We sell toys online, and I want a motorised triceratops kit for ages 8 and up: the child builds an armoured dinosaur and it walks off across the table. It needs a frill that folds, a jaw that opens (both staying where they're put) and a harpoon that really shoots. Plan on 60,000 kits a year. Built, it should stay within 280 mm long, 160 mm high and 190 mm wide with the frill anywhere in its swing, and weigh no more than 260 g with its battery. It runs on one AAA cell (IEC LR03, 10.5 x 44.5 mm, 1.5 V), about 0.6 W, for an hour and a half. I'd like at least 20 mm/s on a smooth table. The harpoon should go half a metre with less than 0.08 J behind it. Our clip-on accessories have 2.8 mm sockets, so give them places to go.

Everything travels by parcel in a box 390 x 310 x 90 mm inside. Most returns in this trade say "it doesn't walk", so walking can't depend on how carefully an eight-year-old builds. They will grab a leg while it's running, put the cell in backwards, and pick the thing up by one horn, one leg or the frill. None of that may break it. Opening the battery must take a tool, with no loose screw to lose; the rest of the build should need none. It has to pass EN 71-1 and IEC 62115.

The maker is a plastic toy moulder. Their moulds can have two slides at most, and their hand-assembly bench is small, so leave as much of the fitting to the buyer as you safely can.

The designer's answer:

## What the toy has to survive

At the 260 g limit the toy weighs 2.6 N. The static loads are small; the hard cases are abuse. A held leg takes whatever torque the drive can give. A lift by a horn tip puts the full weight on a long lever. The box is 90 mm deep and the toy may stand 160 mm high, so it ships unbuilt. That leaves one question: which parts may the child put together?

## A finished drive inside a child's kit

Loose gears would make a nicer kit, but one gear left out or one crank a tooth out gives a toy that doesn't walk. So the bench builds two units. One is a closed drive with motor, gears, cranks and wiring, run before packing. The other is the launcher, because of its springs, with the horn carrier cemented on. The buyer builds the rest with push-fit pegs and soft caps.

## Four legs that step

A leg that only swings on a fixed pivot brings its foot back along the same path. Each leg therefore turns on a crank pin of 4 mm throw and slides on a fixed pin 24.5 mm above the crank axis. The front sole is 38 mm below its crank pin (the rear one 41), so the foot travels 8 x (24.5 + 38) / 24.5 = about 20 mm and lifts about 8 mm.

One crank shaft with a link to the other leg would save a shaft, but front and rear legs would then move in step. A whole side would be up for half of every turn, and the feet's inner edges lie about 10 mm outside the centre line, so the toy would tip each time. I use two cross shafts 56 mm apart, a quarter turn out of step, with left and right pins opposed. The four feet then reach bottom one after another. Both pins of a side are above their axes for only a quarter turn. It still rocks.

## Motor and gear train

A bought 130-size 1.5 V motor gives about 0.5 mN m at 7,000 rpm. Set across the body, it needs 25 mm plus 9 mm of shaft, against 21 mm inside the case. The legs would move outward and the rocking would grow. It lies lengthwise at the top rear, where it also offsets the head, and a crown gear turns the corner.

The steps are 10:30, 10:32, 10:34 and 10:36, or 117.5 to 1, which gives 60 rpm. Two 20-tooth idlers carry that to equal 36-tooth gears on both crank shafts. At 50 % efficiency the output is 0.5 x 117.5 x 0.5 = 29 mN m. Lifting all 2.6 N of the toy on the 4 mm throw takes 10 mN m. Dragging the feet at friction 0.3 takes 0.8 N x 2.6 x 4 mm = 8 mN m. Together that is 18, so it walks with margin.

The module is 0.5. Acetal and nylon alternate along the train, so like never runs on like. Three gears turn on 1.5 mm steel pins, the idlers on moulded stubs, and the cranks' own 5.4 mm journals run in the case walls.

## When a child holds a leg

The stalled motor, at about 2.8 mN m, could put 165 mN m on the output. That is 18 N on a nylon tooth 2.4 mm wide, or about 50 MPa, too much for damp nylon. A clutch sits between output wheel and idlers: six shallow cones on a 5.5 mm radius, held by a spring at about 9 N. With greased friction of 0.1 to 0.2, 9 x 5.5 x tan(36° to 41°) gives 36 to 43 mN m. Friction in bore and teeth adds to that; I expect 40 to 60, to be tested. At 60 the tooth sees under 20 MPa.

The clutch is built on its own 2 mm arbor, whose collar and E-clip take the spring's thrust, so none of it reaches the case cover.

## Timing that cannot be set wrong

Each crank shaft is a 3 mm steel hexagon with one flat 0.4 mm deeper, so gear and cranks fit one way only. Two 1.6 mm setting pins through case and crank gears hold the quarter turn until the idlers and cover are on.

## Cell, switch and wires

The cell lies in the belly beside the gears. The plus contact sits 0.5 mm deep in a 4.4 mm channel that only the cell's pip can enter, so a reversed cell makes no circuit. The door has a tongue and one screw, kept in place by a washer. Three leads join contacts, slide switch and motor. They run in clips inside the case and cross no moving joint. The switch is rated 2 A, against an estimated 0.9 A with the clutch slipping and 1.6 A for a moment at the start. There is no fuse, so heating with the motor blocked and the leads shorted has to be tested to IEC 62115.

## Harpoon, frill and jaw

A bare spring behind the harpoon could shoot any stick. Here the spring pushes a plunger that cannot leave the barrel, and the catch holds a notch in the harpoon itself, so a plain stick will not cock. The spring rate is 0.2 N/mm. Over the 18 mm stroke the force falls from 4.5 to 0.9 N, which gives 2.7 N x 18 mm = 49 mJ.

A rigid tip 4 mm across could hurt an eye, so the harpoon ends in a nose of soft TPE, 10 mm across and 8 mm long. A second mould forms it round a 7 mm core on the harpoon, in a grade of TPE that bonds to ABS. Only that bond holds it: over the 92 mm² round the core, a pull of 90 N puts 1.0 MPa on it.

Frills and jaw swing between moulded stops. Squeezed soft bushes are meant to hold them where they are set; their grip has to be tested once the TPE has relaxed.

## Shells and moulds

At 60,000 kits a year everything plastic is injection moulded, with the colour in the resin. Structure and armour are ABS with 1.2 mm walls. Going to 1.5 mm would make those walls a quarter heavier and eat into the 260 g. Face and frill plates get 1.5 mm. Most pieces come from plain two-plate moulds; the feet need the two slides allowed.

Peg holes have three ribs, 0.2 mm tight on a 3 mm peg, so the fit depends on ribs that crush and not on a close bore. Nose horns, the harpoon's nose and the twelve caps are soft TPE. A cap's 3.6 mm bore stretches over a 4 mm pin, so legs go on without tools.

## Building and mending it

The buyer fits the cell, closes the skull round jaw and nose horns, then closes the torso halves round drive, head, launcher and tail. Hip and flank armour, legs, leg armour, horns and frill plates follow. Legs and armour pull off again by hand. The drive comes out whole when the torso is opened.

## Check against the brief

- **Size:** met. 245 mm long, 143 mm high, and 165 mm wide at the widest point of the frill's swing, against 280, 160 and 190.
- **Mass:** met on estimate. I planned for 200 g; I now estimate about 230 g with the cell. To be weighed.
- **Speed:** to be tested. Two 20 mm strokes a second would give 40 mm/s; hard feet slip and the body rocks, so I expect 25 to 38.
- **Power and run time:** to be tested. 0.6 W is 0.4 A; I expect one to two hours, so 1.5 hours is not certain; if it falls short, the motor must draw less.
- **Harpoon:** energy met at 0.049 J against 0.08. The soft nose adds 0.5 g to the 3.2 g that the spring moves, so the range is estimated at 0.65 m and not 0.7; to be tested.
- **Accessories:** places met, with 2.8 mm studs on flanks, hips, legs, frill and tail. The sockets are 2.8 mm too, so the grip depends on their tolerance, which I need from you.
- **Box:** met for each piece. The drive is 73 mm across its crank pins. The packing is to be tried.
- **Child's build:** not yet met. Gears and timing are closed in, but a front leg also fits the rear pins, where its guide boss, 1.8 mm taller, rubs on the cap. The pairs need a key.
- **Held leg, reversed cell:** the clutch is to be tested; the cell is met.
- **Lifting:** to be tested. Flanges behind the torso wall keep the cranks in, but a leg hangs on its caps' grip; if they slip, the pins need grooves. Lifting by a horn tip pulls 2.6 x 77 / 12 = 17 N on one peg of the horn carrier, and the horn's sideways offset adds to that, so a push fit alone may let go. The bench therefore cements the carrier to the launcher. Over the 28 mm² round the peg 17 N is 0.6 MPa, and the offset bends the two pegs to about 13 MPa, against a yield of about 40 for ABS. It is one more job there, and the carrier no longer comes off for mending. Lifting by the frill's tip can pull 2.6 x 51 / 13.5 = 10 N on one push-fit peg, whose hold must be measured.
- **Tools:** met. Only the battery door needs one, and its screw stays in it.
- **Slides and bench work:** met. No mould has more than two slides, and the bench builds only the drive and launcher.
- **EN 71-1, IEC 62115:** to be tested. The harpoon is my main doubt. Its soft nose is there to spare an eye, and a child must not be able to pull it off. It costs more tooling, and the nose's hold and the harpoon's range have to be tested with it.

Other weak spots: the front legs pass 1 mm from the flank armour, less when they rock, so play and tolerances must be added up before release, and loading the harpoon takes an estimated 8 to 10 N, firm for a small hand; if children can't cock it, the catch spring must be softer.

design.py (build123d, millimetres) builds the pieces and their assembly, and ends with product, the parts list, where each made piece names the folder of its shop programs. Its other words: bodies: what moves as one, the first standing still; joins: how the copies of a body hold; joints: a tree, each at 0 in the pose drawn; after: joints that move first; holds_by: the pair that keeps a setting, or hand, or load; stops: copies that meet at the end of a range; loops: pins that close a linkage; couples: gears, screws, belts and cables; springs: their two ends; cables: drawn only; order: each copy with the way it comes from, and how far; show: about six seconds of the product at work; set: formed after fitting; comes_out: pulls right out; along: threaded on before the wire is fixed; yearly: how many are made in a year; spec: the ratings, loads, sizes and flows of such a product; drives: what moves each axis; balances: it walks, flies, swims or balances. Part 1 of 3:

FILE: design.py
"""Walking armoured triceratops kit: one motor, four crank-driven legs, folding frill, jaw and spring harpoon."""
from functools import cache
from math import atan2, cos, degrees, hypot, radians, sin, sqrt, tan

from build123d import *


# Pieces with a left and a right hand are drawn from the side: x toward the tail, y up, z outward from the middle plane.
WALL, STOUT_WALL = 1.2, 1.5  # shells; face and frill plates
DRAFT, SHUT_OFF = 1.0, 3.0  # walls; the sides of notches, where the mould's halves shut on each other
CORNER = WALL / 2  # the radius of inside corners
PEG, PEG_LONG, CRUSH = 3.0, 3.0, 0.2  # push-fit pegs, and how much they crush the ribs of their holes, across
POST, SOCKET = 4.0, 5.2  # the post under a peg and the boss round its hole
PIN, PLAY, PIN_DRAFT = 4.0, 0.25, 0.55  # leg pins, their running clearance, and the taper of pin and eye
STUD, STUD_LONG, STUD_FOOT = 2.8, 5.0, 5.0  # accessory studs on the armour
LINE_WIDE, LINE_DEEP = 0.6, 0.3  # panel lines
CAP_D, CAP_LONG = 8.0, 7.0
CAP_BORE, CAP_BORE_DEEP = 3.6, 5.4  # the soft cap is stretched by a tenth on its pin
BUSH_BORE, BUSH_D, BUSH_LONG = 3.7, 5.7, 3.0  # the soft bush that holds jaw and frills where they are set
SUB = Mode.SUBTRACT


# ---------------------------------------------------------------- features that all mouldings share
def polar(centre, radius, angle):
    return centre[0] + radius * cos(radians(angle)), centre[1] + radius * sin(radians(angle))


def rect(x0, y0, x1, y1, r=0):
    return [(x0, y0, r), (x1, y0, r), (x1, y1, r), (x0, y1, r)]


def contour(points, z, by=0.0):
    """An outline of corners (x, y) or (x, y, radius) at height z, moved inward by one size or one for each side. A side that closes up drops out."""
    n, spots = len(points), [Vector(p[0], p[1], z) for p in points]
    by = by if isinstance(by, list) else [by] * n
    ways = [(spots[(i + 1) % n] - spots[i]).normalized() for i in range(n)]
    hand = 1 if sum(spots[i - 1].cross(spots[i]).Z for i in range(n)) > 0 else -1
    starts = [p + Vector(-w.Y, w.X) * hand * b for p, w, b in zip(spots, ways, by)]
    sides = list(range(n))
    while True:
        meet = {j: starts[i] + ways[i] * ((starts[j] - starts[i]).cross(ways[j]).Z / ways[i].cross(ways[j]).Z) for i, j in zip(sides[-1:] + sides, sides)}
        left, shortest = min(((meet[j] - meet[i]).dot(ways[i]), i) for i, j in zip(sides, sides[1:] + sides[:1]))
        if left > 0.05:
            break
        sides.remove(shortest)
    corners = []
    for i, p in enumerate(points):
        at, a, b = meet[next((j for j in sides if j >= i), sides[0])], ways[i - 1], ways[i]
        if len(p) < 3 or not p[2]:
            corners.append([at])
            continue
        turn = atan2(a.cross(b).Z, a.dot(b))
        r = max(p[2] - min(by[i - 1], by[i]) * (1 if turn * hand > 0 else -1), 0.2)
        reach = r * tan(abs(turn) / 2)
        corners.append([at - a * reach, at + (b - a).normalized() * (r / cos(turn / 2) - r), at + b * reach])
    return corners


def ruled(*contours):
    """The ruled loft through contours with like corners; straight sides give plane faces."""
    contours = [[c if isinstance(c, list) else [Vector(c)] for c in ring] for ring in contours]
    faces = []
    for ring in contours[0], contours[-1]:
        edges = [Edge.make_three_point_arc(*c) for c in ring if len(c) > 1]
        edges += [Edge.make_line(a[-1], b[0]) for a, b in zip(ring, ring[1:] + ring[:1]) if (a[-1] - b[0]).length > 1e-6]
        faces.append(Face(Wire.combine(edges)[0]))
    for low, high in zip(contours, contours[1:]):
        for i in range(len(low)):
            if len(low[i]) > 1:
                faces.append(Face.make_surface_from_curves(Edge.make_three_point_arc(*low[i]), Edge.make_three_point_arc(*high[i])))
            quad = [low[i - 1][-1], low[i][0], high[i][0], high[i - 1][-1]]
            quad = [p for k, p in enumerate(quad) if (p - quad[k - 1]).length > 1e-6]
            twisted = len(quad) == 4 and abs((quad[1] - quad[0]).cross(quad[2] - quad[0]).normalized().dot(quad[3] - quad[0])) > 1e-7
            faces += [Face(Wire.make_polygon(f)) for f in ([quad[:3], [*quad[2:], quad[0]]] if twisted else [quad]) if len(f) > 2]
    return Solid(Shell(faces)).fix()


def drafted(points, z0, z1, edge=0, rise=None, by=0.0, draft=DRAFT):
    """An outline drawn from z0 to z1 with draft, its top edge bevelled by edge (one size, or one for each side) over the height rise."""
    way, lean = 1 if z1 > z0 else -1, tan(radians(draft))
    rise = edge if rise is None else rise
    rings = [contour(points, z0, by)]
    if rise < abs(z1 - z0) - 1e-6:
        rings.append(contour(points, z1 - way * rise, by + lean * (abs(z1 - z0) - rise)))
    if rise:
        rings.append(contour(points, z1, [by + lean * abs(z1 - z0) + e for e in (edge if isinstance(edge, list) else [edge] * len(points))]))
    return ruled(*rings)


def notch(points, rim, roof):
    """A notch in a shell's rim: its outline holds at the roof, and widens toward the rim."""
    return drafted(points, roof, rim, draft=-SHUT_OFF)


def sharp_edges(body, inside=True, angle=55):
    """A body's inside corners, or else its outside edges, that turn by more than angle."""
    normals = {}
    for face in body.faces():
        for edge in face.edges():
            normals.setdefault(edge, []).append(face.normal_at(edge @ 0.5))
    return ShapeList(edge for edge, pair in normals.items() if pair[0].get_angle(pair[-1]) > angle and body.is_inside(edge @ 0.5 + (pair[0] - pair[-1]) * 0.02) == inside)


def skin(tiers, rim, wall=0.0):
    """The body of a shell from its tiers (outline, top, bevel, rise), standing on rim; with wall, the room inside it."""
    bodies = [drafted(points, rim - 2 * wall, top - wall, edge, rise, wall - 2 * wall * tan(radians(DRAFT))) for points, top, edge, rise in tiers]
    return bodies[0].fuse(*bodies[1:]) if bodies[1:] else bodies[0]


def rounded(room, where, angle=55):
    """A room with those of its sharp corners rounded that where picks out."""
    corners = sharp_edges(room, False, angle).filter_by(where)
    return room.fillet(CORNER, corners) if corners else room


def hollow(tiers, rim, blunt=False):
    """Cuts the room inside a shell, with the sharp corners round its floor and between its walls rounded; with blunt, those at the feet of its flatter bevels too."""
    for points, top, bevel, rise in tiers:
        room, walls = skin([(points, top, bevel, rise)], rim, WALL), skin([(points, top + 1, 0, 0)], rim, WALL)
        lowest, angle = (rim, 48) if blunt else (top - WALL - 0.1, 55)
        if rise:
            room = rounded(room, lambda edge: edge.center().Z > lowest and edge.bounding_box().size.Z < 0.1, angle) & rounded(walls, lambda edge: edge.bounding_box().size.Z > 1, angle)
        else:
            room = rounded(room, lambda edge: edge.center().Z > rim)
        add(room, mode=SUB)


def pad(points, z0, z1, edge=0, rise=None, mode=Mode.ADD, draft=DRAFT):
    add(drafted(points, z0, z1, edge, rise, draft=draft), mode=mode)


def shell(tiers, rim, wall=WALL):
    add(skin(tiers, rim))
    add(skin(tiers, rim, wall), mode=SUB)


def taper(at, d, z0, z1, draft=0.0):
    """A round of diameter d at z0 that narrows toward z1."""
    base = Plane((at[0], at[1], z0), z_dir=(0, 0, z1 - z0))
    return Solid.make_cone(d / 2, d / 2 - abs(z1 - z0) * tan(radians(draft)), abs(z1 - z0), base) if draft else Solid.make_cylinder(d / 2, abs(z1 - z0), base)


def rounds(places, d, z0, z1, draft=0.0, mode=Mode.ADD):
    add([taper(at, d, z0, z1, draft) for at in places], mode=mode)


def holes(places, d, z0, z1, draft=0.0):
    rounds(places, d, z0, z1, draft, SUB)


def rod(a, b, d):
    return Solid.make_cylinder(d / 2, (Vector(b) - Vector(a)).length, Plane(a, z_dir=Vector(b) - Vector(a)))


def peg(foot, way, length=PEG_LONG, d=PEG, draft=0.0):
    """A peg with its lead-in."""
    body = taper((0, 0), d, 0, length, draft)
    return Plane(foot, z_dir=way).location * body.chamfer(0.3, None, body.edges().group_by(Axis.Z)[-1])


def pegs(places, root, face, length=PEG_LONG):
    """Posts from root to face, where the other piece lands, each ending in a peg."""
    if abs(face - root) > 1:
        rounds(places, POST + 0.2, root, face, 0.6)
    add([peg((x, y, face), (0, 0, face - root), length) for x, y in places])


def grip(mouth, way, length=PEG_LONG, d=PEG):
    """The hole for a peg of diameter d: its flats just clear the peg, and three sharp ribs hold it."""
    corners = [polar((0, 0), 0.53 * d if angle else (d - CRUSH) / 2, angle + 120 * k) for k in range(3) for angle in (0, 7, 42, 78, 113)]
    return Plane(mouth, z_dir=way).location * drafted(corners, 0, length, draft=0)


def grips(places, z0, z1, d=PEG):
    add([grip((x, y, z0), (0, 0, z1 - z0), abs(z1 - z0), d) for x, y in places], mode=SUB)


def sockets(places, root, face, floor=None):
    """Bosses from root to face, cored down to floor, that grip a peg at their mouth."""
    way, floor = 1 if face > root else -1, root if floor is None else floor
    rounds(places, SOCKET + 0.25, root, face, 0.6)
    seat = min(PEG_LONG, abs(face - floor))
    grips(places, face, face - way * seat)
    if abs(face - floor) > seat + 0.1:
        holes(places, PEG - CRUSH - 0.1, face - way * seat, floor, 0.6)


def journal(at, root, end, play=0.0):
    """A leg pin, or with play its eye: full size at end, and drafted from root."""
    return taper(at, PIN + play + 2 * (end - root) * tan(radians(PIN_DRAFT)), root, end, PIN_DRAFT)


def studs(places, z, length=STUD_LONG):
    """Accessory studs, each on a foot with four notches."""
    rounds(places, STUD_FOOT, z - 0.6, z + 1.4, 5)
    add([taper(polar(at, STUD_FOOT / 2, 45 + 90 * k), 1.4, z + 1.5, z + 0.5, 5) for at in places for k in range(4)], mode=SUB)
    add([peg((x, y, z + 1), (0, 0, 1), length - 1, STUD) for x, y in places])


def strip(path, width):
    """The outline of a band along a path."""
    spots = [Vector(p) for p in path]
    ways = [(b - a).normalized() for a, b in zip(spots, spots[1:])]
    across = [Vector(-(a + b).Y, (a + b).X) * (width / 2 / (1 + a.dot(b))) for a, b in zip(ways[:1] + ways, ways + ways[-1:])]
    return [(p.X, p.Y) for p in [s + c for s, c in zip(spots, across)] + [s - c for s, c in zip(spots, across)][::-1]]


def lines(paths, z, width=LINE_WIDE, depth=LINE_DEEP, mode=SUB):
    """Panel lines sunk into the face at z; with Mode.ADD, ribs on it. A negative depth is for a face that looks down."""
    way = (1 if depth > 0 else -1) * (1 if mode == SUB else -1)
    add([drafted(strip(path, width), z + 0.1 * way, z - abs(depth) * way, draft=3) for path in paths], mode=mode)


def louvres(a, b, c, d, count):
    """Evenly spaced lines from a-b across to c-d."""
    mix = lambda p, q, k: (p[0] + (q[0] - p[0]) * k / (count - 1), p[1] + (q[1] - p[1]) * k / (count - 1))
    return [[mix(a, c, k), mix(b, d, k)] for k in range(count)]


def half_width(body, place):
    """How far a sculpted body stands out from the middle plane there."""
    return max(p.Z for face in body.faces() for p, _ in face.find_intersection_points(Axis((*place, 0), (0, 0, 1))))


def other_hand(part):
    with BuildPart() as twin:
        add(part.mirror(Plane.XY))
    return twin.part


# ---------------------------------------------------------------- legs: origin at the crank pin, y toward the guide pin
CRANK_X, CRANK_Z, THROW = (0, 56), 44.5, 4.0  # front and rear crank shaft
CRANK_ANGLES = (-45, 45)  # of the left pins, from +x toward +z: a quarter turn apart
GUIDE_Z = 69.0
GUIDE_UP = GUIDE_Z - CRANK_Z
SLOT_LONG = 2 * THROW + PIN + 1.2  # half a millimetre to spare at each end
LEG_IN, LEG_OUT, HUB_OUT = 19.0, 27.0, 30.8
GUIDES_OUT = (28.8, LEG_OUT)  # the faces under the guide caps; the rear cap lies under the thigh armour
HUB_D, BEARING_WALL = 11.4, 1.3
HOSE_Z, HOSE_D = 22.5, 2.6

FRONT_ANKLE, REAR_ANKLE, REAR_FOOT_TILT = (-11.8, -26.8), (1.5, -23.5), -5.5
ANKLE_GRIP, ANKLE_KEY = 6, (4.5, 2.7)  # how deep the shin grips the ankle pin, and the peg that keeps the foot from turning on it
FRONT_LEG_TIERS = [([(-6.3, 35.1, 5), (6, 35.1, 5), (7, 22), (13.5, 19.5), (12.5, 7), (13, -3.5), (10, -10), (8, -16), (8.5, -19), (10.5, -20.5), (8.3, -25), (2.5, -26.5), (-3, -31), (-15.8, -31), (-15.8, -20), (-11.5, -14.5), (-8.5, -9), (-11.5, -3), (-12, 18), (-7, 22)], LEG_OUT, 0.8, 0.8)]
FRONT_STAY = [(7.2, -14.5), (15, -6), (20.5, 5), (20.5, 14), (12, 17)]  # the curved stay behind the elbow
FRONT_HOSE = ((-1, -23), 8.2, -100, -15)  # centre, radius, from and to
FRONT_RAM, FRONT_RAM_D = ((-14, -18.6), (-8.2, -10.8)), 4.4  # half sunk in the front of the shin
REAR_LEG_TIERS = [([(-9.5, 39, 8), (9.5, 39, 8), (10, 22), (12.5, 14), (11, 3), (13, -4), (12.3, -13), (10, -20, 30), (7, -27.7), (-2.9, -27.7), (-1, -9), (-9, -5), (-15, -3), (-22, 3), (-23, 12), (-20, 16.5), (-10, 22)], LEG_OUT, [0.8] * 13 + [2.5] * 3 + [0.8], 1.6)]
REAR_HOSE = ((10.5, -15.5), 7.3, -95, 55)
REAR_RAM = ((-12, -3.5), (-7.2, -13.5), (-5.3, -17.5), (-0.5, -17.5))  # rod, barrel and its eye on the shin
REAR_KNEE = (12.5, -7.5)
SHOULDER_PEGS, THIGH_PEGS = [(-7.2, 15.5), (7.6, 10)], [(-13, 9), (-6.3, 17), (6, 16)]


def hose(centre, radius, start, end, ribs=0):
    """A bent hose, with so many ribs round it."""
    section = lambda angle: Plane((*polar(centre, radius, angle), HOSE_Z), z_dir=(*polar((0, 0), 1, angle + 90), 0))
    add(Solid.revolve(Face(Wire.make_circle(HOSE_D / 2, section(start))), end - start, Axis((*centre, 0), (0, 0, 1))))
    for k in range(ribs):
        add(Solid.make_cylinder(HOSE_D / 2 + 0.3, 0.7, section(start + (end - start) * (k + 2) / (ribs + 4))))


def leg_bearings(ankle, armour_pegs, guide_out, tilt=0.0):
    """What every leg frame has: the eye for the crank pin, the guide slot, the ankle eye and the holes for its armour."""
    rounds([(0, 0), ankle], PIN + PLAY + 2 * BEARING_WALL + 0.2, LEG_OUT - 1, LEG_IN, 0.6)
    rounds([(0, 0)], HUB_D, LEG_OUT - 0.5, HUB_OUT - 0.8, DRAFT)
    rounds([(0, 0)], 7.2, LEG_OUT, HUB_OUT, DRAFT)
    slot = lambda wide, long: rect(-wide / 2, GUIDE_UP - long / 2, wide / 2, GUIDE_UP + long / 2, wide / 2 - 0.1)
    housing = slot(PIN + PLAY + 2 * BEARING_WALL + 0.2, SLOT_LONG + 2 * BEARING_WALL + 0.2)
    pad(housing, LEG_OUT - 1, LEG_IN, draft=0.6)
    if guide_out > LEG_OUT:
        pad(housing, LEG_OUT - 0.5, guide_out)
    pad(slot(PIN + PLAY + 0.2, SLOT_LONG + 0.3), LEG_IN - 0.1, guide_out + 0.1, mode=SUB, draft=PIN_DRAFT)
    add([journal((0, 0), LEG_IN, HUB_OUT, PLAY), journal(ankle, LEG_IN, LEG_OUT - ANKLE_GRIP, 0.4)], mode=SUB)
    holes([(0, 0), ankle], PIN + 1, LEG_IN, LEG_IN + 0.45, 45)
    pegged = [*armour_pegs, polar(polar(ankle, ANKLE_KEY[0], tilt), ANKLE_KEY[1], tilt + 90)]
    rounds(pegged, SOCKET, LEG_OUT - 1, LEG_OUT - PEG_LONG, 0.6)
    grips(pegged, LEG_OUT, LEG_OUT - PEG_LONG)
    grips([ankle], LEG_OUT, LEG_OUT - ANKLE_GRIP, PIN)


@cache
def make_front_leg_left():
    with BuildPart() as leg:
        add(skin(FRONT_LEG_TIERS, LEG_IN))
        pad(strip(FRONT_STAY, 3.4), LEG_IN, LEG_OUT - 1.5, 0.8)
        hose(*FRONT_HOSE)
        low, high = (Vector(*p, HOSE_Z) for p in FRONT_RAM)
        add([rod(low, high, FRONT_RAM_D)] + [rod(low + (high - low) * start, low + (high - low) * (start + 0.1), FRONT_RAM_D + 0.7) for start in (0.1, 0.32)])
        add(skin(FRONT_LEG_TIERS, LEG_IN, WALL), mode=SUB)
        leg_bearings(FRONT_ANKLE, SHOULDER_PEGS, GUIDES_OUT[0])
        lines([[(-5.5, -21.5), (1.5, -19), (2, -10.5)], [(-2.5, -24.5), (3, -22.5)], [(5, -9.5), (5, -17)], [(4.8, -22.8), (7.8, -22)]], LEG_OUT)
        lines(louvres((-13.5, -21), (-10, -22.5), (-9.5, -15.5), (-6.5, -17), 3) + louvres((1.5, -6.5), (3, -8.3), (5, -4.5), (6.8, -6.3), 3), LEG_OUT)
    return leg.part


@cache
def make_rear_leg_left():
    with BuildPart() as leg:
        add(skin(REAR_LEG_TIERS, LEG_IN))
        rounds([REAR_KNEE], 9, LEG_IN, LEG_OUT + 0.8, DRAFT)
        hose(*REAR_HOSE, ribs=8)
        top, gland, foot, eye = ((*p, HOSE_Z) for p in REAR_RAM)
        add([rod(top, foot, 3), rod(gland, foot, 4.2), rod(foot, eye, 2.6)])
        hollow(REAR_LEG_TIERS, LEG_IN)
        holes([REAR_KNEE], 6, LEG_IN - 0.1, LEG_OUT - 1, DRAFT)
        leg_bearings(REAR_ANKLE, THIGH_PEGS, GUIDES_OUT[1], REAR_FOOT_TILT)
        rounds([REAR_KNEE], 5.4, LEG_OUT, LEG_OUT + 1.4, 10)
        rounds([(6.5, -14)], 4.4, LEG_OUT - 0.5, LEG_OUT + 0.7, 10)
        holes([(6.5, -14)], 2.4, LEG_OUT + 0.8, LEG_OUT + 0.2, 10)
    return leg.part


SHOULDER_FACE, WING_FACE = 32.0, 33.6
SHOULDER_TIERS = [
    ([(-6.5, 36, 5), (6, 36, 5), (10.5, 32), (17.5, 31), (17, 20), (14, 7), (16, 2), (13, -3.5), (2, -3.5), (-1, -7), (-3.5, -14.5), (-9.5, -14.5), (-10.5, -7.5), (-15, -6), (-16, -2), (-13, 5), (-14, 20), (-12, 24), (-9, 26.5)],
     SHOULDER_FACE, [1, 1, 1, 0.5, 0.5, 0.5, 0.5, 0.5, 0.5, 0.5, 0.5, 1, 1, 1.5, 2.2, 2.2, 2.2, 1.5, 1], 2.2),
    ([(-7, 6), (-5.5, 12.8), (5, 12.8), (22, 23.5), (24.2, 23), (24.2, 16), (14.6, 5.6), (9, 2.5)], WING_FACE, [1, 0.8, 1.4, 0.4, 0.4, 0.4, 1, 1], 1.4)]
OVAL_WIDE, OVAL_LONG, HUB_WINDOW, WINDOW_BEVEL = 9.4, 17.4, 12.6, 0.9
OVAL = rect(-OVAL_WIDE / 2, GUIDE_UP - OVAL_LONG / 2, OVAL_WIDE / 2, GUIDE_UP + OVAL_LONG / 2, OVAL_WIDE / 2 - 0.1)


@cache
def make_shoulder_armour_left():
    with BuildPart() as armour:
        shell(SHOULDER_TIERS, LEG_OUT)
        pad(OVAL, LEG_OUT - 0.1, WING_FACE + 0.1, mode=SUB)
        holes([(0, 0)], HUB_WINDOW, LEG_OUT - 0.1, WING_FACE + 0.1, DRAFT)
        holes([(0, 0)], HUB_WINDOW + 3, WING_FACE, WING_FACE - WINDOW_BEVEL, 60)
        pad([(-1.5, -4), (0.5, -9), (6, -9), (6, 0)], LEG_OUT - 0.1, WING_FACE, mode=SUB)
        lines(louvres((10.5, 7), (13.5, 7), (18.5, 15.5), (21.5, 15.5), 6), WING_FACE)
        lines([[(-10.5, 19.5), (-6.5, 19.5)], [(-9, 24), (-5.5, 23.6)], [(7.5, 20), (14.5, 20.5)]], SHOULDER_FACE)
        lines([[(-10.2, 18), (-8.4, 9)], [(-10.2, 2.5), (-7.6, 2.2)]], SHOULDER_FACE, 1.5, 0.5, Mode.ADD)
        studs([(-5.9, -9)], SHOULDER_FACE)
        for place, face in zip(SHOULDER_PEGS, (SHOULDER_FACE, WING_FACE)):
            pegs([place], face - 1, LEG_OUT)
    return armour.part


THIGH_FACE, LOBE_FACE, SHIELD_FACE, DISC_FACE = 32.5, 34.5, 35.8, 37.6
DISC_AT, DISC_D = (2.5, 26.3), 19
THIGH_TIERS = [
    ([(10, 40.6), (-2.5, 41), (-8, 38.3), (-12.5, 33), (-13.5, 29), (-17.5, 28.5), (-25.5, 18.5), (-21.5, 13), (-19.5, 6), (-21.5, -0.5), (-14, -6.8), (-4.5, -8.5), (-3, -6.5), (2, 0), (8.3, 2.2), (12, 6.5), (12, 14), (17.5, 23.5), (16.8, 26), (21, 34), (19.5, 37), (12, 32.5), (9.5, 35.5)],
     THIGH_FACE, [1.2, 1.5, 1.5, 1.5, 1.5, 3.2, 2, 2, 1.5, 1.5, 1, 0.5, 0.5, 0.5, 0.8, 0.8, 0.8, 0.8, 0.6, 0.6, 0.6, 0.5, 0.5], 2.6),
    ([(7.5, 38), (-3.5, 38.3, 6), (-11.3, 31.6, 6), (-14.5, 19), (-6, 10.5), (8, 12.5), (14, 23, 6), (12.5, 32)], SHIELD_FACE, 1.4, 2.4),
    ([(-13.5, 22), (-18.3, 14.5, 6), (-17.3, 3.5, 5), (-8, -0.5), (-5.5, 5), (-5.5, 16)], LOBE_FACE, [1.8, 1.8, 1.5, 0.5, 0.5, 0.5], 1.8)]


@cache
def make_thigh_armour_left():
    with BuildPart() as armour:
        add(skin(THIGH_TIERS, LEG_OUT))
        rounds([DISC_AT], DISC_D, SHIELD_FACE - 1, DISC_FACE, 3)
        fillet(armour.edges().group_by(Axis.Z)[-1], 0.9)
        add(skin(THIGH_TIERS, LEG_OUT, WALL), mode=SUB)
        holes([DISC_AT], DISC_D - 4, SHIELD_FACE - 2, DISC_FACE - WALL - 0.2, 3)
        pad(OVAL, SHIELD_FACE - 2, SHIELD_FACE - 0.9, mode=SUB)  # room for the guide cap
        pad([(-3.5, -6.2), (-6.6, -2.8), (-6.6, 3.5), (-3.5, 6.8), (4, 7.2), (7.8, 2), (7, -6)], LEG_OUT - 0.1, SHIELD_FACE, mode=SUB)
        lines([[polar(DISC_AT, 6.2, angle), polar(DISC_AT, -6.2, angle)] for angle in (45, 135)], DISC_FACE, 1.5, 0.5)
        lines(louvres((-11, 2.8), (-8.3, 5.2), (-13.5, 11), (-10.8, 13.4), 4), LOBE_FACE, 0.9)
        studs([(-15.5, -0.5)], THIGH_FACE + 0.3)
        rounds([(8.3, 12)], STUD_FOOT + 0.3, THIGH_FACE - 1, SHIELD_FACE - 1.5, 3)
        studs([(8.3, 12)], SHIELD_FACE - 1.3, 4)
        for place, face in zip(THIGH_PEGS, (LOBE_FACE, SHIELD_FACE, SHIELD_FACE)):
            pegs([place], face - 1, LEG_OUT)
    return armour.part


# Feet: origin on the ankle pin. A toe's rows are level sections: height, tip x, tip z, middle z, half width.
FOOT_BACK, ANKLE_IN, ANKLE_OUT, FOOT_MID = -4.5, LEG_OUT, 30.0, 21.5
SHEATH, RIDGE = 0.5, 1.2  # how far these stand off a toe
TOE_POCKETS = [(-6.3, 30), (-7.4, 13.3)]  # in the soles of the side toes
FRONT_FOOT = dict(
    sole=-11.4, disc=(3, -1.5), nicks=[(1.5, -11)], plate=[(-5.5, -11.4), (4.5, -11.4), (5, -7.5), (9.2, -5, 5), (8.8, 5.5, 5.5), (-1.5, 4.5, 5), (-5.5, -0.8)], collars=(-19.5, -12.3), heel=(-3.3, 9),
    middle=[(-11.4, -25.5, 20.5, 21.3, 6.6), (-8, -24.1, 20.8, 21.3, 6.3), (-4, -20.8, 21, 21.4, 5.9), (0, -15.4, 21.5, 21.5, 5.5), (3.5, -11.3, 21.5, 21.5, 5.1), (7.5, -8.6, 21.5, 21.5, 4.6)],
    side=[(-11.4, -15.6, 31.2, 28.5, 3.7), (-8.5, -14.3, 30.8, 28.4, 3.5), (-5.5, -12, 30.1, 28.2, 3.2), (-2.5, -10, 29.4, 28.1, 2.9), (0.3, -8.8, 28.8, 28, 2.5)])
REAR_FOOT = dict(
    sole=-17.9, disc=(3.7, -1.7), nicks=[(4.2, -13.6), (6.6, -13.2)], plate=[(-5.5, -17.9), (3.5, -17.9), (4, -14.8), (8.3, -13.8), (10.4, -6), (10, 5.5, 6), (-3.5, 4.5, 5), (-5.5, -3)], collars=(-17.5, -9.2), heel=(0.3, 18),
    middle=[(-17.9, -23.6, 21.5, 21.5, 6.9), (-14.5, -22.2, 21.5, 21.5, 6.6), (-10.5, -19, 21.5, 21.5, 6.2), (-6.5, -14, 21.5, 21.5, 5.8), (-2.5, -10.9, 21.5, 21.5, 5.4), (2.3, -9.2, 21.5, 21.5, 5)],
    side=[(-17.9, -12, 32, 28.8, 3.9), (-14.5, -10.9, 31.6, 28.7, 3.7), (-11, -9.3, 31, 28.5, 3.4), (-6.5, -7.9, 30.2, 28.3, 2.9), (-2, -6.8, 29.4, 28.2, 2.3)])


def toe(rows, back=FOOT_BACK, lean=DRAFT, grow=0.0):
    """A toe lofted through pointed sections, flat behind, and grown by so much."""
    wires = []
    for y, tip, point, mid, half in rows:
        rear = back - (y - rows[0][0]) * tan(radians(lean))
        spot = lambda along, out: (rear + (tip - 1.3 * grow - rear) * along, y, mid + (point - mid) * along + (half + grow) * out)
        curve = [spot(0, 1), spot(0.45, 0.88), spot(0.85, 0.45), spot(1, 0), spot(0.85, -0.45), spot(0.45, -0.88), spot(0, -1)]
        wires.append(Wire([Edge.make_spline(curve, parameters=[0, 2, 4, 5, 6, 8, 10]), Edge.make_line(curve[-1], curve[0])]))
    return Solid.make_loft(wires)


def upright(plan, sole):
    """A drafted prism that stands on the sole, from corners (x, z)."""
    return Plane.ZX.location * drafted([(p[1], p[0], *p[2:]) for p in plan], sole - 1, 9)


def sheathed(rows, collar, **heel):
    """A claw in its sheath, whose collar slopes back down both sides."""
    sole, _, point, mid, half = rows[0]
    reach = 1.5 * half
    return toe(rows, **heel).fuse(toe(rows, grow=SHEATH, **heel) & upright([(collar - 1.2, point, 2.2), (collar + reach, mid + half + 2), (12, mid + half + 2), (12, mid - half - 2), (collar + reach, mid - half - 2)], sole))


def foot(sole, disc, nicks, plate, collars, heel, middle, side):
    top, start = middle[-1][0], collars[0] + 3.5
    with BuildPart() as part:
        add(sheathed(middle, collars[0]))
        add(toe(middle, grow=RIDGE) & upright([(start, FOOT_MID - 1.2), (start, FOOT_MID + 1.2), (0, FOOT_MID + 3), (0, FOOT_MID - 3)], sole))
        pad([(-11, top + 1.2), (-1, top - 4), (-1, top + 1.2)], 10, 35, mode=SUB, draft=0)
        add(sheathed(side, collars[1], back=heel[0], lean=heel[1]).split(Plane.XY.offset(ANKLE_IN)))
        add(sheathed(side, collars[1], back=FOOT_BACK - 0.2).mirror(Plane.XY.offset(FOOT_MID)))
        pad(plate, ANKLE_IN, ANKLE_OUT, [0] + [0.4] * (len(plate) - 2) + [0], 0.4, draft=0)
        add(toe([(sole - 1, *middle[0][1:]), *middle[1:-1]], FOOT_BACK - WALL, grow=-2.2), mode=SUB)
        add([Solid.make_cone(1.7, 0.7, 6, Plane((x, sole, z), z_dir=(0, 1, 0))) for x, z in TOE_POCKETS], mode=SUB)
        rounds([disc], 6, ANKLE_OUT - 0.2, ANKLE_OUT + 0.6, 15)
        rounds([disc], 3.4, ANKLE_OUT, ANKLE_OUT + 1.2, 15)
        lines([[(x, y), (x, y + 3)] for x, y in nicks], ANKLE_OUT)
        add(peg((*ANKLE_KEY, ANKLE_IN), (0, 0, -1)))
        add(peg((0, 0, ANKLE_IN), (0, 0, -1), ANKLE_IN - LEG_IN + CAP_BORE_DEEP - 0.2, PIN))
    return part.part


@cache
def make_front_foot_left():
    return foot(**FRONT_FOOT)


@cache
def make_rear_foot_left():
    return foot(**REAR_FOOT)


def make_front_leg_right():
    return other_hand(make_front_leg_left())


def make_rear_leg_right():
    return other_hand(make_rear_leg_left())


def make_shoulder_armour_right():
    return other_hand(make_shoulder_armour_left())


def make_thigh_armour_right():
    return other_hand(make_thigh_armour_left())


def make_front_foot_right():
    return other_hand(make_front_foot_left())


def make_rear_foot_right():
    return other_hand(make_rear_foot_left())


def make_cap():
    with BuildPart() as cap:
        rounds([(0, 0)], CAP_D, 0, CAP_LONG, 2)
        fillet(cap.edges().group_by(Axis.Z)[-1], 0.8)
        holes([(0, 0)], 5.2, CAP_LONG, CAP_LONG - 0.6, 10)
        rounds([(0, 0)], 4, CAP_LONG - 0.7, CAP_LONG - 0.3, 10)
        holes([(0, 0)], CAP_BORE, 0, CAP_BORE_DEEP)
        holes([(0, 0)], PIN + 0.6, 0, 0.6, 45)
    return cap.part


def make_friction_bush():
    with BuildPart() as bush:
        rounds([(0, 0)], BUSH_D, 0, BUSH_LONG)
        chamfer(bush.edges().group_by(Axis.Z)[-1], 0.3)
        holes([(0, 0)], BUSH_BORE, 0, BUSH_LONG)
    return bush.part


# ---------------------------------------------------------------- drive unit, drawn from the left side
MODULE, PRESSURE, BACKLASH, SHIFT = 0.5, 20, 0.08, 0.35  # pinions are shifted out, their wheels in
PINION_T, CROWN_T, SECOND_T, THIRD_T, OUTPUT_T, IDLER_T = 10, 30, 32, 34, 36, 20
RATIO = CROWN_T * SECOND_T * THIRD_T * OUTPUT_T / PINION_T**4  # 117.5: 7000 rpm becomes 60
MOTOR_TORQUE, EFFICIENCY = 0.0005, 0.5  # N m at that speed, and what the train passes on
THIRD_WAY, SECOND_WAY, CROWN_WAY = 100, 145, 28  # from each axle to the next
OUTPUT_AT = (sum(CRANK_X) / 2, CRANK_Z)
THIRD_AT = polar(OUTPUT_AT, MODULE * (OUTPUT_T + PINION_T) / 2, THIRD_WAY)
SECOND_AT = polar(THIRD_AT, MODULE * (THIRD_T + PINION_T) / 2, SECOND_WAY)
CROWN_AT = polar(SECOND_AT, MODULE * (SECOND_T + PINION_T) / 2, CROWN_WAY)
CRANKS_AT = [(x, CRANK_Z) for x in CRANK_X]
IDLERS_AT = [polar(OUTPUT_AT, MODULE * (OUTPUT_T + IDLER_T) / 2, way) for way in (180, 0)]
AXLES_AT = [CROWN_AT, SECOND_AT, THIRD_AT]
AXLE, AXLE_LONG, GEAR_BORE, GEAR_HUB, CROWN_HUB, RUNNING = 1.5, 24, 1.65, 3.4, 4.0, 0.2
STUB, STUB_END = 3.0, 12.5  # the idlers' stubs reach 2 mm into the cover
LAST_LAYER, OUTPUT_LAYER, THIRD_LAYER, SECOND_LAYER, CROWN_LAYER = (7.4, 10.2), (4.4, 6.8), (0.2, 2.6), (-3.2, -0.8), (-6.5, -5.3)
HUB_END, CROWN_END, THIRD_END, END_PLAY = -6.9, 3.0, 6.8, 0.15
# The clutch is a unit on its own arbor, whose collar and clip take the spring's thrust. With 9.3 N on the lifted dogs, and the friction of
# dogs, teeth and bore, it lets go at 40 to 60 N mm (greased, friction 0.1 to 0.2); on a cell run down to 1.1 V the motor stalls at 73.
DOGS, DOG_CIRCLE, DOG_D, DOG_HIGH, DOG_SLOPE = 6, 5.5, 3.0, 0.5, 60
ARBOR, ARBOR_LONG, ARBOR_BORE, COLLAR_D, COLLAR_THICK, OUTPUT_HUB, OUTPUT_END = 2.0, 25, 2.15, 4.0, 0.8, 4.2, 1.0
CLIP_Z, CLIP_GROOVE, GROOVE_WIDE, CLIP_D, CLIP_THICK = -8.9, 1.5, 0.5, 4.0, 0.4  # E-clip DIN 6799 1.5
HEX, HEX_KEY, TIGHT, SHAFT_LONG = 3.0, 0.4, 0.04, 34.4  # the hexagon carries the torque; one flat lies deeper, so that gear and cranks fit one way only
JOURNAL, CRANK_HUB, CRANK_HUB_END, CRANK_PLAY = 5.4, 6.2, 11.2, 0.25  # the crank gear's hub seats in both halves; the cranks bottom on the shaft's ends
TIMING_R, TIMING_D = 6.2, 1.6  # setting pins through case and crank gears hold them a quarter turn apart until the cover is on
TIMING_AT = [polar(place, TIMING_R, angle + 90) for place, angle in zip(CRANKS_AT, CRANK_ANGLES)]
CRANK_D, CRANK_END, CRANK_RIM, CRANK_FACE = 12.8, 11.6, 12.6, LEG_IN - PLAY
FLANGE_D, FLANGE_THICK = 15.6, 1.2  # behind the torso's wall, so that a pull on a leg cannot draw the crank off
CASE_IN, CASE_SPLIT, CASE_BOSS, CASE_BELLY = 10.5, 7.0, 13.6, 31.2
CASE_OUT = CASE_IN + WALL
CASE_SCREWS, COVER_PEG = [(-8.8, 58.1), (12, 74.1), (69, 49), (39.9, 34.2)], (-14.5, 32)
COVER_PLAY, PEG_SLOT = 0.15, 0.3  # round the pins, stubs and peg that enter as the cover goes on; the peg's hole is so much longer, toward the gears
GATE_RING, GATE_RELIEF, GATE_ROOM = 0.8, 1.8, 0.6  # a gear's ring gate and the relief that faces it are so much larger than its bore; the relief's depth
THRUST_RIB = (4.6, 1.4)  # beside the relief on each gear pin, it takes the gear's end float
CASE_STUDS, CASE_STUD_LONG = [(8, 62), (46, 53), (-14, 38), (67, 41)], 2.7  # they carry the torso, and tie its halves along the belly
SCREW, PILOT, CASE_SCREW_LONG, DOOR_SCREW_LONG, LAUNCHER_SCREW_LONG = 2.0, 1.6, 12, 10, 8
KEEPER_D, KEEPER_THICK = 3.8, 1.0  # the washer that stays on the door screw's thread and keeps it in the door
CELL_D, CELL_LONG, CELL_Z = 10.3, 44.3, 34.3  # IEC LR03; the bay takes 10.5 x 44.5
BAY_FRONT, BAY_BACK, BAY_FLOOR, BAY_ROOF, BAY_HALF = -17.8, 30.8, 29.0, 39.7, 5.5
BAY_Y, BAY_OUT = CASE_IN - BAY_HALF, BAY_HALF + WALL  # the bay lies along the right wall, beside the gears
PLUS_SUNK, PLUS_WIDE, POLE_MARKS, MARK_LONG = 0.8, 4.4, (-12, 25), 4  # only the cell's pip reaches the plus contact; minus and plus are moulded in the roof
NOSE_X, DOOR_SCREW_X, DOOR_END = BAY_FRONT - 2.9, BAY_BACK + 3.1, BAY_BACK + 6.2
DOOR_THICK, DOOR_SIDE, DOOR_TONGUE, DOOR_GAP, DOOR_SWINGS = 1.6, 5.0, 8, 0.2, 12  # a channel whose sides are let into the bay's walls: 50 N bends it 0.5 mm, at 25 MPa
FINGER_NOTCH = [(5.5, BAY_FLOOR), (9.2, 37.3), (18.8, 37.3), (22.5, BAY_FLOOR)]  # across the case, to above the cell's axis
CASE_TIERS = [([(NOSE_X, BAY_FLOOR), *FINGER_NOTCH, (DOOR_END, BAY_FLOOR), (DOOR_END + 0.6, CASE_BELLY), (57, CASE_BELLY), (58.5, 33), (63, 33), (71.5, 41), (71.5, 76), (68.5, 79.1), (21, 79.1), (12, 77), (4, 76), (-13, 58), (-13, 49), (NOSE_X, 44)], CASE_OUT, 0.5, 0.5)]
CONTACT_THICK, CONTACT_HALF, TAB_HALF, TAB_SLOT, TAB_BEND, TAB_LEG, TAB_EYE, TAB_EYE_D = 0.3, 2.1, 1.5, 0.8, 0.15, 3.0, 1.8, 1.0
TAB_Z = BAY_ROOF + WALL + 0.07  # where the tabs lie, bent over on the bay's roof
LEAD, CLIPS_X, CLIPS_Z, CLIP_HIGH = 0.9, (8.5, 24, 40, 61), 50.6, 3  # pairs of posts that hold the leads on the floor, clear of the gears
MOTOR_D, MOTOR_FLATS, MOTOR_LONG, MOTOR_BOSS, MOTOR_SHAFT, MOTOR_TABS = 20.1, 15.1, 25, 6.1, 2.0, 6.6  # 130-size can
MOTOR_CAP_BOSS, MOTOR_CAP_LONG, MOTOR_SHAFT_OUT = 10.0, 2.3, 9
MOTOR_X, MOTOR_Y, PINION_LONG = CROWN_AT[0] + 13, 2.0, 6  # the pinion is pressed flush with the shaft's end
SWITCH_X, SWITCH_Z, SWITCH_LONG, SWITCH_WIDE, SWITCH_HIGH, SWITCH_LEVER, SWITCH_TRAVEL, SWITCH_PITCH = 48.75, 32.6, 12.7, 6.6, 6.4, 3.0, 2.2, 4.7
SPRINGS = {  # wire, outside, active coils, free and fitted length
    "clutch": (0.5, 3.4, 12, 13.3, OUTPUT_END - CLIP_Z - CLIP_THICK),
    "cell": (0.4, 4.2, 4, 6.5, BAY_BACK - BAY_FRONT - 2 * CONTACT_THICK - CELL_LONG),
    "harpoon": (0.55, 8.0, 11, 38.5, 15.8),  # 4.6 N cocked; its stroke gives 0.05 J
    "catch": (0.45, 3.6, 9, 12.2, 9)}  # 6 N as the hook lets go: 5 to 8 N down on the pad, 3 N or more along the back


def involute(angle):
    return tan(angle) - angle


def tooth_half(teeth, shift, radius):
    """Half the angle that a tooth covers at that radius, in degrees."""
    base = MODULE * teeth / 2 * cos(radians(PRESSURE))
    thick = MODULE * (radians(90) + 2 * shift * tan(radians(PRESSURE))) - BACKLASH / 2
    return degrees(thick / (MODULE * teeth) + involute(radians(PRESSURE)) - involute(atan2(sqrt(max(radius**2 - base**2, 0)), base)))


def spur(teeth, z0, z1, shift=0.0):
    """Involute teeth, one of them on +x."""
    pitch = MODULE * teeth / 2
    root, tip = pitch + MODULE * (shift - 1.25), pitch + MODULE * (min(shift, 0.2) + 1)
    start = max(root, pitch * cos(radians(PRESSURE)))
    radii = [root] * (start > root + 0.05) + [start if start > root + 0.05 else root, (2 * start + tip) / 3, tip]
    edges = []
    for k in range(teeth):
        flank = lambda tooth, way: [(*polar((0, 0), r, 360 * tooth / teeth + way * tooth_half(teeth, shift, r)), z0) for r in radii]
        for side in flank(k, -1), flank(k, 1):
            edges += [Edge.make_three_point_arc(*side[-3:])] + [Edge.make_line(*side[:2])] * (len(side) > 3)
        edges += [Edge.make_line(flank(k, -1)[-1], flank(k, 1)[-1]), Edge.make_line(flank(k, 1)[0], flank(k + 1, -1)[0])]
    extrude(Face(Wire.combine(edges)[0]), z1 - z0, (0, 0, 1))


def meshed(phase, teeth, way, other_teeth):
    """The angle of a gear that lies in direction way from one at angle phase."""
    return way + 180 - (0.5 - (way - phase) * teeth / 360) * 360 / other_teeth


def shaft_section(less=0.0):
    """The keyed hexagon. Its deeper flat faces +y, square to the crank pin, so that a crank turned over stands half a turn from its mate."""
    corners = [polar((0, 0), (HEX - less) / sqrt(3), 60 * k) for k in range(6)]
    return [polar(corner, HEX_KEY / sin(radians(60)), {1: -60, 2: -120}[k]) if k in (1, 2) else corner for k, corner in enumerate(corners)]


def shaft_seat(mouth, floor, lead=4.2, slope=45):
    """The press fit for a crank shaft, with its lead-in."""
    pad(shaft_section(TIGHT), mouth, floor, mode=SUB, draft=0)
    holes([(0, 0)], lead, mouth, mouth + (lead / 2 - 1) / tan(radians(slope)), slope)


def make_motor_pinion():
    with BuildPart() as gear:
        spur(PINION_T, 0, PINION_LONG, SHIFT)
        holes([(0, 0)], MOTOR_SHAFT - 0.05, 0, PINION_LONG)
        holes([(0, 0)], MOTOR_SHAFT + 0.5, PINION_LONG, PINION_LONG - 0.4, 45)
    return gear.part


def make_crown_gear():
    root = CROWN_LAYER[1]
    flanks = []
    for radius in 7.35, 8.25:  # each section is the rack that the motor pinion rolls on at that radius
        rolling = radius * PINION_T / CROWN_T
        base = MODULE * PINION_T / 2 * cos(radians(PRESSURE))
        half = rolling * radians(180 / PINION_T - tooth_half(PINION_T, SHIFT, rolling)) - BACKLASH
        at = lambda z, way: (radius, way * (half + (-MOTOR_Y - z - rolling) * sqrt(rolling**2 - base**2) / base), z)
        flanks.append([at(root, -1), at(root, 1), at(root + 1.05, 1), at(root + 1.05, -1)])
    with BuildPart() as gear:
        rounds([(0, 0)], 16.7, *CROWN_LAYER)
        with PolarLocations(0, CROWN_T):
            add(ruled(*flanks))
        spur(PINION_T, root, SECOND_LAYER[1] + 0.4, SHIFT)
        rounds([(0, 0)], GEAR_HUB, HUB_END, root)
        rounds([(0, 0)], CROWN_HUB, root, CROWN_END)
        holes([(0, 0)], GEAR_BORE, HUB_END, CROWN_END)
    return gear.part


def compound_gear(teeth, layer, end):
    with BuildPart() as gear:
        spur(teeth, *layer, -SHIFT)
        spur(PINION_T, layer[1], end, SHIFT)
        rounds([(0, 0)], GEAR_HUB + 0.1, layer[0], HUB_END, 0.6)
        holes([(0, 0)], GEAR_BORE, HUB_END, end)
    return gear.part


def make_second_gear():
    return compound_gear(SECOND_T, SECOND_LAYER, CROWN_END)


def make_third_gear():
    return compound_gear(THIRD_T, THIRD_LAYER, THIRD_END)


def dog_places():
    return [polar((0, 0), DOG_CIRCLE, 360 * k / DOGS) for k in range(DOGS)]


def make_output_gear():
    with BuildPart() as gear:
        spur(OUTPUT_T, *OUTPUT_LAYER, -SHIFT)
        rounds([(0, 0)], 14.5, OUTPUT_LAYER[1], LAST_LAYER[0], 3)
        rounds(dog_places(), DOG_D, LAST_LAYER[0], LAST_LAYER[0] + DOG_HIGH, DOG_SLOPE)
        rounds([(0, 0)], OUTPUT_HUB, OUTPUT_LAYER[0], OUTPUT_END, 0.6)
        holes([(0, 0)], ARBOR_BORE, OUTPUT_END, LAST_LAYER[0])
        holes([(0, 0)], ARBOR_BORE + GATE_RELIEF, LAST_LAYER[0], LAST_LAYER[0] - GATE_ROOM)  # for the clutch gear's gate
    return gear.part


def make_clutch_gear():
    with BuildPart() as gear:
        spur(OUTPUT_T, *LAST_LAYER)
        holes(dog_places(), DOG_D + 0.04, LAST_LAYER[0], LAST_LAYER[0] + DOG_HIGH + 0.1, DOG_SLOPE)
        holes([(0, 0)], ARBOR_BORE, *LAST_LAYER)
        holes([(0, 0)], COLLAR_D + 0.3, LAST_LAYER[1], LAST_LAYER[1] - COLLAR_THICK)
    return gear.part


def arbor_profile(collar=COLLAR_D, thick=COLLAR_THICK):
    """Radius and height, from end to end."""
    r, end, seat, lead = ARBOR / 2, ARBOR_LONG / 2, LAST_LAYER[1] - COLLAR_THICK, 0.3
    return [(0, -end), (r - lead, -end), (r, lead - end), (r, seat), (collar / 2, seat), (collar / 2, seat + thick), (r, seat + thick), (r, end - lead), (r - lead, end), (0, end)]


def make_clutch_arbor():
    with BuildPart() as arbor:
        with BuildSketch(Plane.XZ):
            Polygon(*arbor_profile(), align=None)
            with Locations((CLIP_GROOVE / 2, CLIP_Z)):
                Rectangle(ARBOR, GROOVE_WIDE, align=Align.MIN, mode=SUB)
        revolve(axis=Axis.Z)
    return arbor.part


def make_clutch_clip():
    with BuildPart() as clip:
        rounds([(0, 0)], CLIP_D, 0, CLIP_THICK)
        holes([(0, 0)], CLIP_GROOVE, 0, CLIP_THICK)
        pad(rect(0, -0.64, CLIP_D, 0.64), 0, CLIP_THICK, mode=SUB, draft=0)
    return clip.part


def make_idler():
    with BuildPart() as gear:
        spur(IDLER_T, *LAST_LAYER)
        holes([(0, 0)], STUB + RUNNING, *LAST_LAYER)
    return gear.part


def make_crank_gear():
    with BuildPart() as gear:
        spur(OUTPUT_T, *LAST_LAYER)
        rounds([(0, 0)], CRANK_HUB, -CRANK_HUB_END, LAST_LAYER[0], -PIN_DRAFT)
        rounds([(0, 0)], CRANK_HUB, LAST_LAYER[1], CRANK_END - GATE_ROOM)  # this end carries the gate, and stays clear of the crank
        holes([(0, 0)], 3.6, 2.5, -CRANK_HUB_END, -PIN_DRAFT)
        shaft_seat(2.5, CRANK_HUB_END, 3.6, 30)
        holes([(0, TIMING_R)], TIMING_D, *LAST_LAYER)
    return gear.part


def shaft_profile():
    """Radius and height: the round that the flats are formed on, pointed at both ends."""
    r, lead = HEX / 2 + 0.25, 0.5
    return [(0, 0), (r - lead, 0), (r, lead), (r, SHAFT_LONG - lead), (r - lead, SHAFT_LONG), (0, SHAFT_LONG)]


def make_crank_shaft():
    with BuildPart() as shaft:
        with BuildSketch(Plane.XZ):
            Polygon(*shaft_profile(), align=None)
        revolve(axis=Axis.Z)
        pad(shaft_section(), 0, SHAFT_LONG, mode=Mode.INTERSECT, draft=0)
    return shaft.part


def make_crank():
    with BuildPart() as crank:
        rounds([(0, 0)], CRANK_D, CRANK_RIM, CRANK_FACE, DRAFT)
        rounds([(0, 0)], FLANGE_D, CRANK_RIM, CRANK_RIM + FLANGE_THICK, DRAFT)
        holes([(0, 0)], CRANK_D - 2.4, CRANK_RIM - 0.1, CRANK_FACE - WALL, DRAFT)
        rounds([(0, 0)], 7.2, CRANK_FACE - 1, CASE_BOSS + CRANK_PLAY, DRAFT)  # shoulder
        rounds([(0, 0)], JOURNAL, CASE_BOSS + 1, CRANK_END)
        shaft_seat(CRANK_END, SHAFT_LONG / 2)
        end = HUB_OUT + PLAY + CAP_BORE_DEEP
        add([journal((THROW, 0), CRANK_FACE, HUB_OUT + PLAY), peg((THROW, 0, HUB_OUT + PLAY), (0, 0, 1), CAP_BORE_DEEP, PIN)])
        holes([(THROW, 0)], 1.6, end, end - 5, DRAFT)
    return crank.part


def case_bearings(inside):
    """What both halves have: journal bosses with a seat for the crank gear's hub, timing holes, pips behind the axles and the studs that carry the torso."""
    rounds(CRANKS_AT, CRANK_HUB + 2.6, CASE_OUT - 0.5, CASE_BOSS, 3)
    rounds(CRANKS_AT, CRANK_HUB + 2.6, CASE_IN + 0.5, inside, DRAFT)
    rounds([*AXLES_AT, OUTPUT_AT], 4.2, CASE_OUT - 0.5, CASE_BOSS, 3)
    pegs(CASE_STUDS, CASE_OUT - 0.5, CASE_OUT, CASE_STUD_LONG)
    holes(CRANKS_AT, JOURNAL + RUNNING, inside, CASE_BOSS)
    holes(CRANKS_AT, JOURNAL + 0.8, CASE_BOSS, CASE_BOSS - 0.4, 45)
    holes(CRANKS_AT, CRANK_HUB + 0.3, inside, CRANK_HUB_END + END_PLAY)
    holes(CRANKS_AT, CRANK_HUB + 0.7, inside, inside + 0.45, 30)
    holes(TIMING_AT, TIMING_D, CASE_IN - 0.1, CASE_OUT + 0.1)
    holes([OUTPUT_AT], ARBOR_BORE, 0, ARBOR_LONG / 2 + END_PLAY)

def finger_notch(grow):
    """The finger notch's corners, so much larger all round; its feet stay on the line that lies so far above the case's bottom."""
    return [(corner.X, corner.Y if k in (1, 2) else BAY_FLOOR + grow) for k, (corner,) in enumerate(contour(FINGER_NOTCH, 0, [-grow] * 3 + [grow]))]


def switch_notch():
    half = (SWITCH_LEVER + SWITCH_TRAVEL) / 2 + 0.3
    return notch(rect(SWITCH_X - half, CASE_BELLY - 0.3, SWITCH_X + half, SWITCH_Z + 0.3), -CASE_SPLIT - 0.1, SWITCH_LEVER / 2 + 0.5)


def bay_room():
    """All that is open downward: the cell bay, the rebates for the door's sides, the channel and slots for the contacts, the pole marks, and the seat and pilot hole of the door screw."""
    back, upward = BAY_BACK - PLUS_SUNK, Plane.ZX.location
    room = lambda x0, x1, z0, z1, top: upward * drafted(rect(z0, x0, z1, x1), top, BAY_FLOOR, draft=-0.6)
    slots = [Solid.make_box(TAB_SLOT, 2.4, 2 * TAB_HALF + 0.2, Plane((x, BAY_ROOF - 0.5, BAY_Y - TAB_HALF - 0.1))) for x in (BAY_FRONT, BAY_BACK - TAB_SLOT)]
    strokes = [[(BAY_Y, x - MARK_LONG / 2), (BAY_Y, x + MARK_LONG / 2)] for x in POLE_MARKS] + [[(BAY_Y - MARK_LONG / 2, POLE_MARKS[1]), (BAY_Y + MARK_LONG / 2, POLE_MARKS[1])]]
    marks = [upward * drafted(strip(path, 0.9), BAY_ROOF - 0.1, BAY_ROOF + LINE_DEEP, draft=3) for path in strokes]
    bay = room(BAY_FRONT, back, BAY_Y - BAY_HALF, BAY_Y + BAY_HALF, BAY_ROOF)
    bay = bay.fillet(CORNER, bay.edges().filter_by(Axis.X).group_by(Axis.Y)[-1]).fuse(
        room(back - 1, BAY_BACK, BAY_Y - PLUS_WIDE / 2, BAY_Y + PLUS_WIDE / 2, BAY_ROOF),
        room(BAY_FRONT + 0.3, back - 0.3, BAY_Y - BAY_OUT - 0.1, CASE_OUT + 0.4, BAY_FLOOR + DOOR_SIDE + DOOR_GAP), *slots, *marks)
    bore = lambda d, top: rod((DOOR_SCREW_X, BAY_FLOOR, BAY_Y), (DOOR_SCREW_X, top, BAY_Y), d)
    return bay, bore(PILOT, BAY_FLOOR - DOOR_THICK + DOOR_SCREW_LONG + 0.6).fuse(bore(KEEPER_D + 0.4, BAY_FLOOR + KEEPER_THICK + 0.2))


@cache
def drive_case():
    """The deep half, open side down."""
    rim, floor, motor_z, roof = -CASE_SPLIT, CASE_IN + 0.5, CROWN_AT[1], BAY_ROOF + WALL + 0.1
    low, side, side_top, arch = BAY_FLOOR + 0.7, BAY_Y - BAY_OUT - WALL - 0.15, BAY_FLOOR + DOOR_SIDE + 1.6, finger_notch(0.7)
    with BuildPart() as case:
        add(skin(CASE_TIERS, rim))
        pad(rect(NOSE_X, BAY_FLOOR - DOOR_THICK, BAY_FRONT + 0.5, BAY_FLOOR + 2.5), rim, CASE_OUT)  # lip under the door's tongue
        pad([(BAY_BACK - 2, BAY_FLOOR - 0.5), (DOOR_END - 0.2, BAY_FLOOR - 0.5), (DOOR_END - 0.2, BAY_FLOOR + 1), (BAY_BACK - 2, BAY_FLOOR + 1)], rim, CASE_OUT)
        hollow(CASE_TIERS, rim)
        pad([(NOSE_X + 0.7, low), *arch, (BAY_BACK + 1.4, low), (BAY_BACK + 1.4, roof), (NOSE_X + 0.7, roof)], floor, BAY_Y - BAY_OUT, draft=0.6)
        for end, foot, lean in (NOSE_X + 0.7, arch[0][0], 1), (BAY_BACK + 1.2, arch[3][0], -1):  # the wall behind the door's inner side
            pad([(end, low), (foot, low), (foot + lean * 2.9, side_top), (end, side_top)], BAY_Y, side, draft=0.6)
        pad(rect(BAY_BACK, low, DOOR_END - 0.4, 39.1), floor, BAY_Y - 3.1, draft=0.6)  # boss of the door screw
        fillet(sharp_edges(case.part).filter_by(Axis.X).filter_by(lambda edge: edge.length > 20), CORNER)  # along the bay's walls
        pad(rect(BAY_BACK + 1.3, BAY_FLOOR + 2, DOOR_END - 1.7, 37.8), CASE_OUT + 0.1, BAY_Y + 2.5, mode=SUB)  # cored against sinking
        add(Solid.make_box(DOOR_END - BAY_FRONT + 1, 3, 2 * CASE_OUT + 2, Plane((BAY_FRONT - 0.11, BAY_FLOOR - 3, -CASE_OUT - 1))), mode=SUB)  # a flat seat for the door
        pad(rect(BAY_FRONT - 1.7, BAY_FLOOR - 0.15, BAY_FRONT + 0.6, BAY_FLOOR + 1.7), CASE_OUT + 0.1, BAY_Y - DOOR_TONGUE / 2 - DOOR_GAP, mode=SUB, draft=0.6)  # groove for the door's tongue
        rounds([COVER_PEG], SOCKET + 0.25, side + 0.5, rim, 0.6)
        with BuildSketch(Plane.XY.offset(rim)):  # for the peg that keeps the cover from turning on the idlers' stubs
            with Locations(COVER_PEG):
                SlotOverall(PEG + COVER_PLAY + PEG_SLOT, PEG + COVER_PLAY, rotation=degrees(atan2(OUTPUT_AT[1] - COVER_PEG[1], OUTPUT_AT[0] - COVER_PEG[0])))
        extrude(amount=PEG_LONG, taper=0.6, mode=SUB)
        rounds(AXLES_AT, 3.7, floor, END_PLAY - HUB_END, 0.6)
        rounds([OUTPUT_AT], 4.8, floor, END_PLAY - CLIP_Z, 0.6)
        rounds(IDLERS_AT, 4.3, floor, END_PLAY - LAST_LAYER[0], 0.6)
        left, right, top = SWITCH_X - SWITCH_LONG / 2, SWITCH_X + SWITCH_LONG / 2, SWITCH_Z + SWITCH_HIGH
        for (x, _), foot, end in zip(IDLERS_AT, (BAY_ROOF + 1, top + 0.6), (BAY_Y - BAY_OUT, -SWITCH_WIDE / 2)):  # ribs that brace the idlers' posts
            pad(rect(x - 0.8, foot, x + 0.8, CRANK_Z), floor, end, draft=0.6)
        add([peg((x, y, END_PLAY - LAST_LAYER[0]), (0, 0, -1), STUB_END - LAST_LAYER[0] + END_PLAY, STUB) for x, y in IDLERS_AT])
        rounds(CASE_SCREWS, 4.4, floor, rim, 0.6)
        rounds([(x, CLIPS_Z + way * (LEAD / 2 + 0.8)) for x in CLIPS_X for way in (1, -1)], 1.6, floor, CASE_IN - CLIP_HIGH, DRAFT)
        for x, half, end, boss in (MOTOR_X - 1.6, 5.2, MOTOR_Y - 3, MOTOR_BOSS), (MOTOR_X + MOTOR_LONG, 6.5, MOTOR_Y + 1.3, MOTOR_CAP_BOSS):  # bulkheads with a seat for each of the motor's bosses
            pad(rect(x, motor_z - half, x + 1.6, motor_z + half), floor, end, draft=0.6)
            add(rod((x - 1, motor_z, MOTOR_Y), (x + 3, motor_z, MOTOR_Y), boss + 0.1), mode=SUB)
        fillet(sharp_edges(case.part).filter_by(Axis.Y).filter_by_position(Axis.Y, motor_z - 0.1, motor_z + 0.1).filter_by_position(Axis.Z, CASE_IN - 0.1, CASE_IN + 0.1), CORNER)  # the bulkheads' roots
        pad(rect(MOTOR_X - 2.5, motor_z - MOTOR_BOSS / 2 - 0.1, MOTOR_X + 1, motor_z + MOTOR_BOSS / 2 + 0.1), MOTOR_Y - 3.1, MOTOR_Y, mode=SUB)
        lines([[(x, motor_z - 6), (x, motor_z + 6)] for x in (MOTOR_X + 4, MOTOR_X + 16)], CASE_IN, 1.2, MOTOR_Y + MOTOR_FLATS / 2 - CASE_IN, Mode.ADD)
        for x, way in (left, -1), (right, 1):  # hooks that hold the switch down
            pad([(x + way * 1.4, CASE_BELLY + 0.8), (x + way * 1.4, top + 1.3), (x - way * 0.9, top + 1.3), (x - way * 0.9, top - 0.05), (x - way * 0.05, top - 0.05), (x - way * 0.05, CASE_BELLY + 0.8)], floor, -SWITCH_WIDE / 2, draft=0.6)
        pad(rect(SWITCH_X - 0.7, CASE_BELLY + 0.8, SWITCH_X + 0.7, top - 1), floor, SWITCH_WIDE / 2, draft=0.6)
        add(switch_notch(), mode=SUB)
        case_bearings(CASE_IN - WALL)
        holes(CASE_SCREWS, PILOT + 0.08, rim, CASE_SCREW_LONG - CASE_OUT + 0.6, 0.55)
        holes(AXLES_AT, AXLE - 0.02, END_PLAY - HUB_END, AXLE_LONG / 2)
        holes([OUTPUT_AT], ARBOR_BORE + 0.8, END_PLAY - CLIP_Z, END_PLAY - CLIP_Z + 0.5, 45)
        add(list(bay_room()), mode=SUB)
    return case.part


def make_drive_case():
    return other_hand(drive_case())
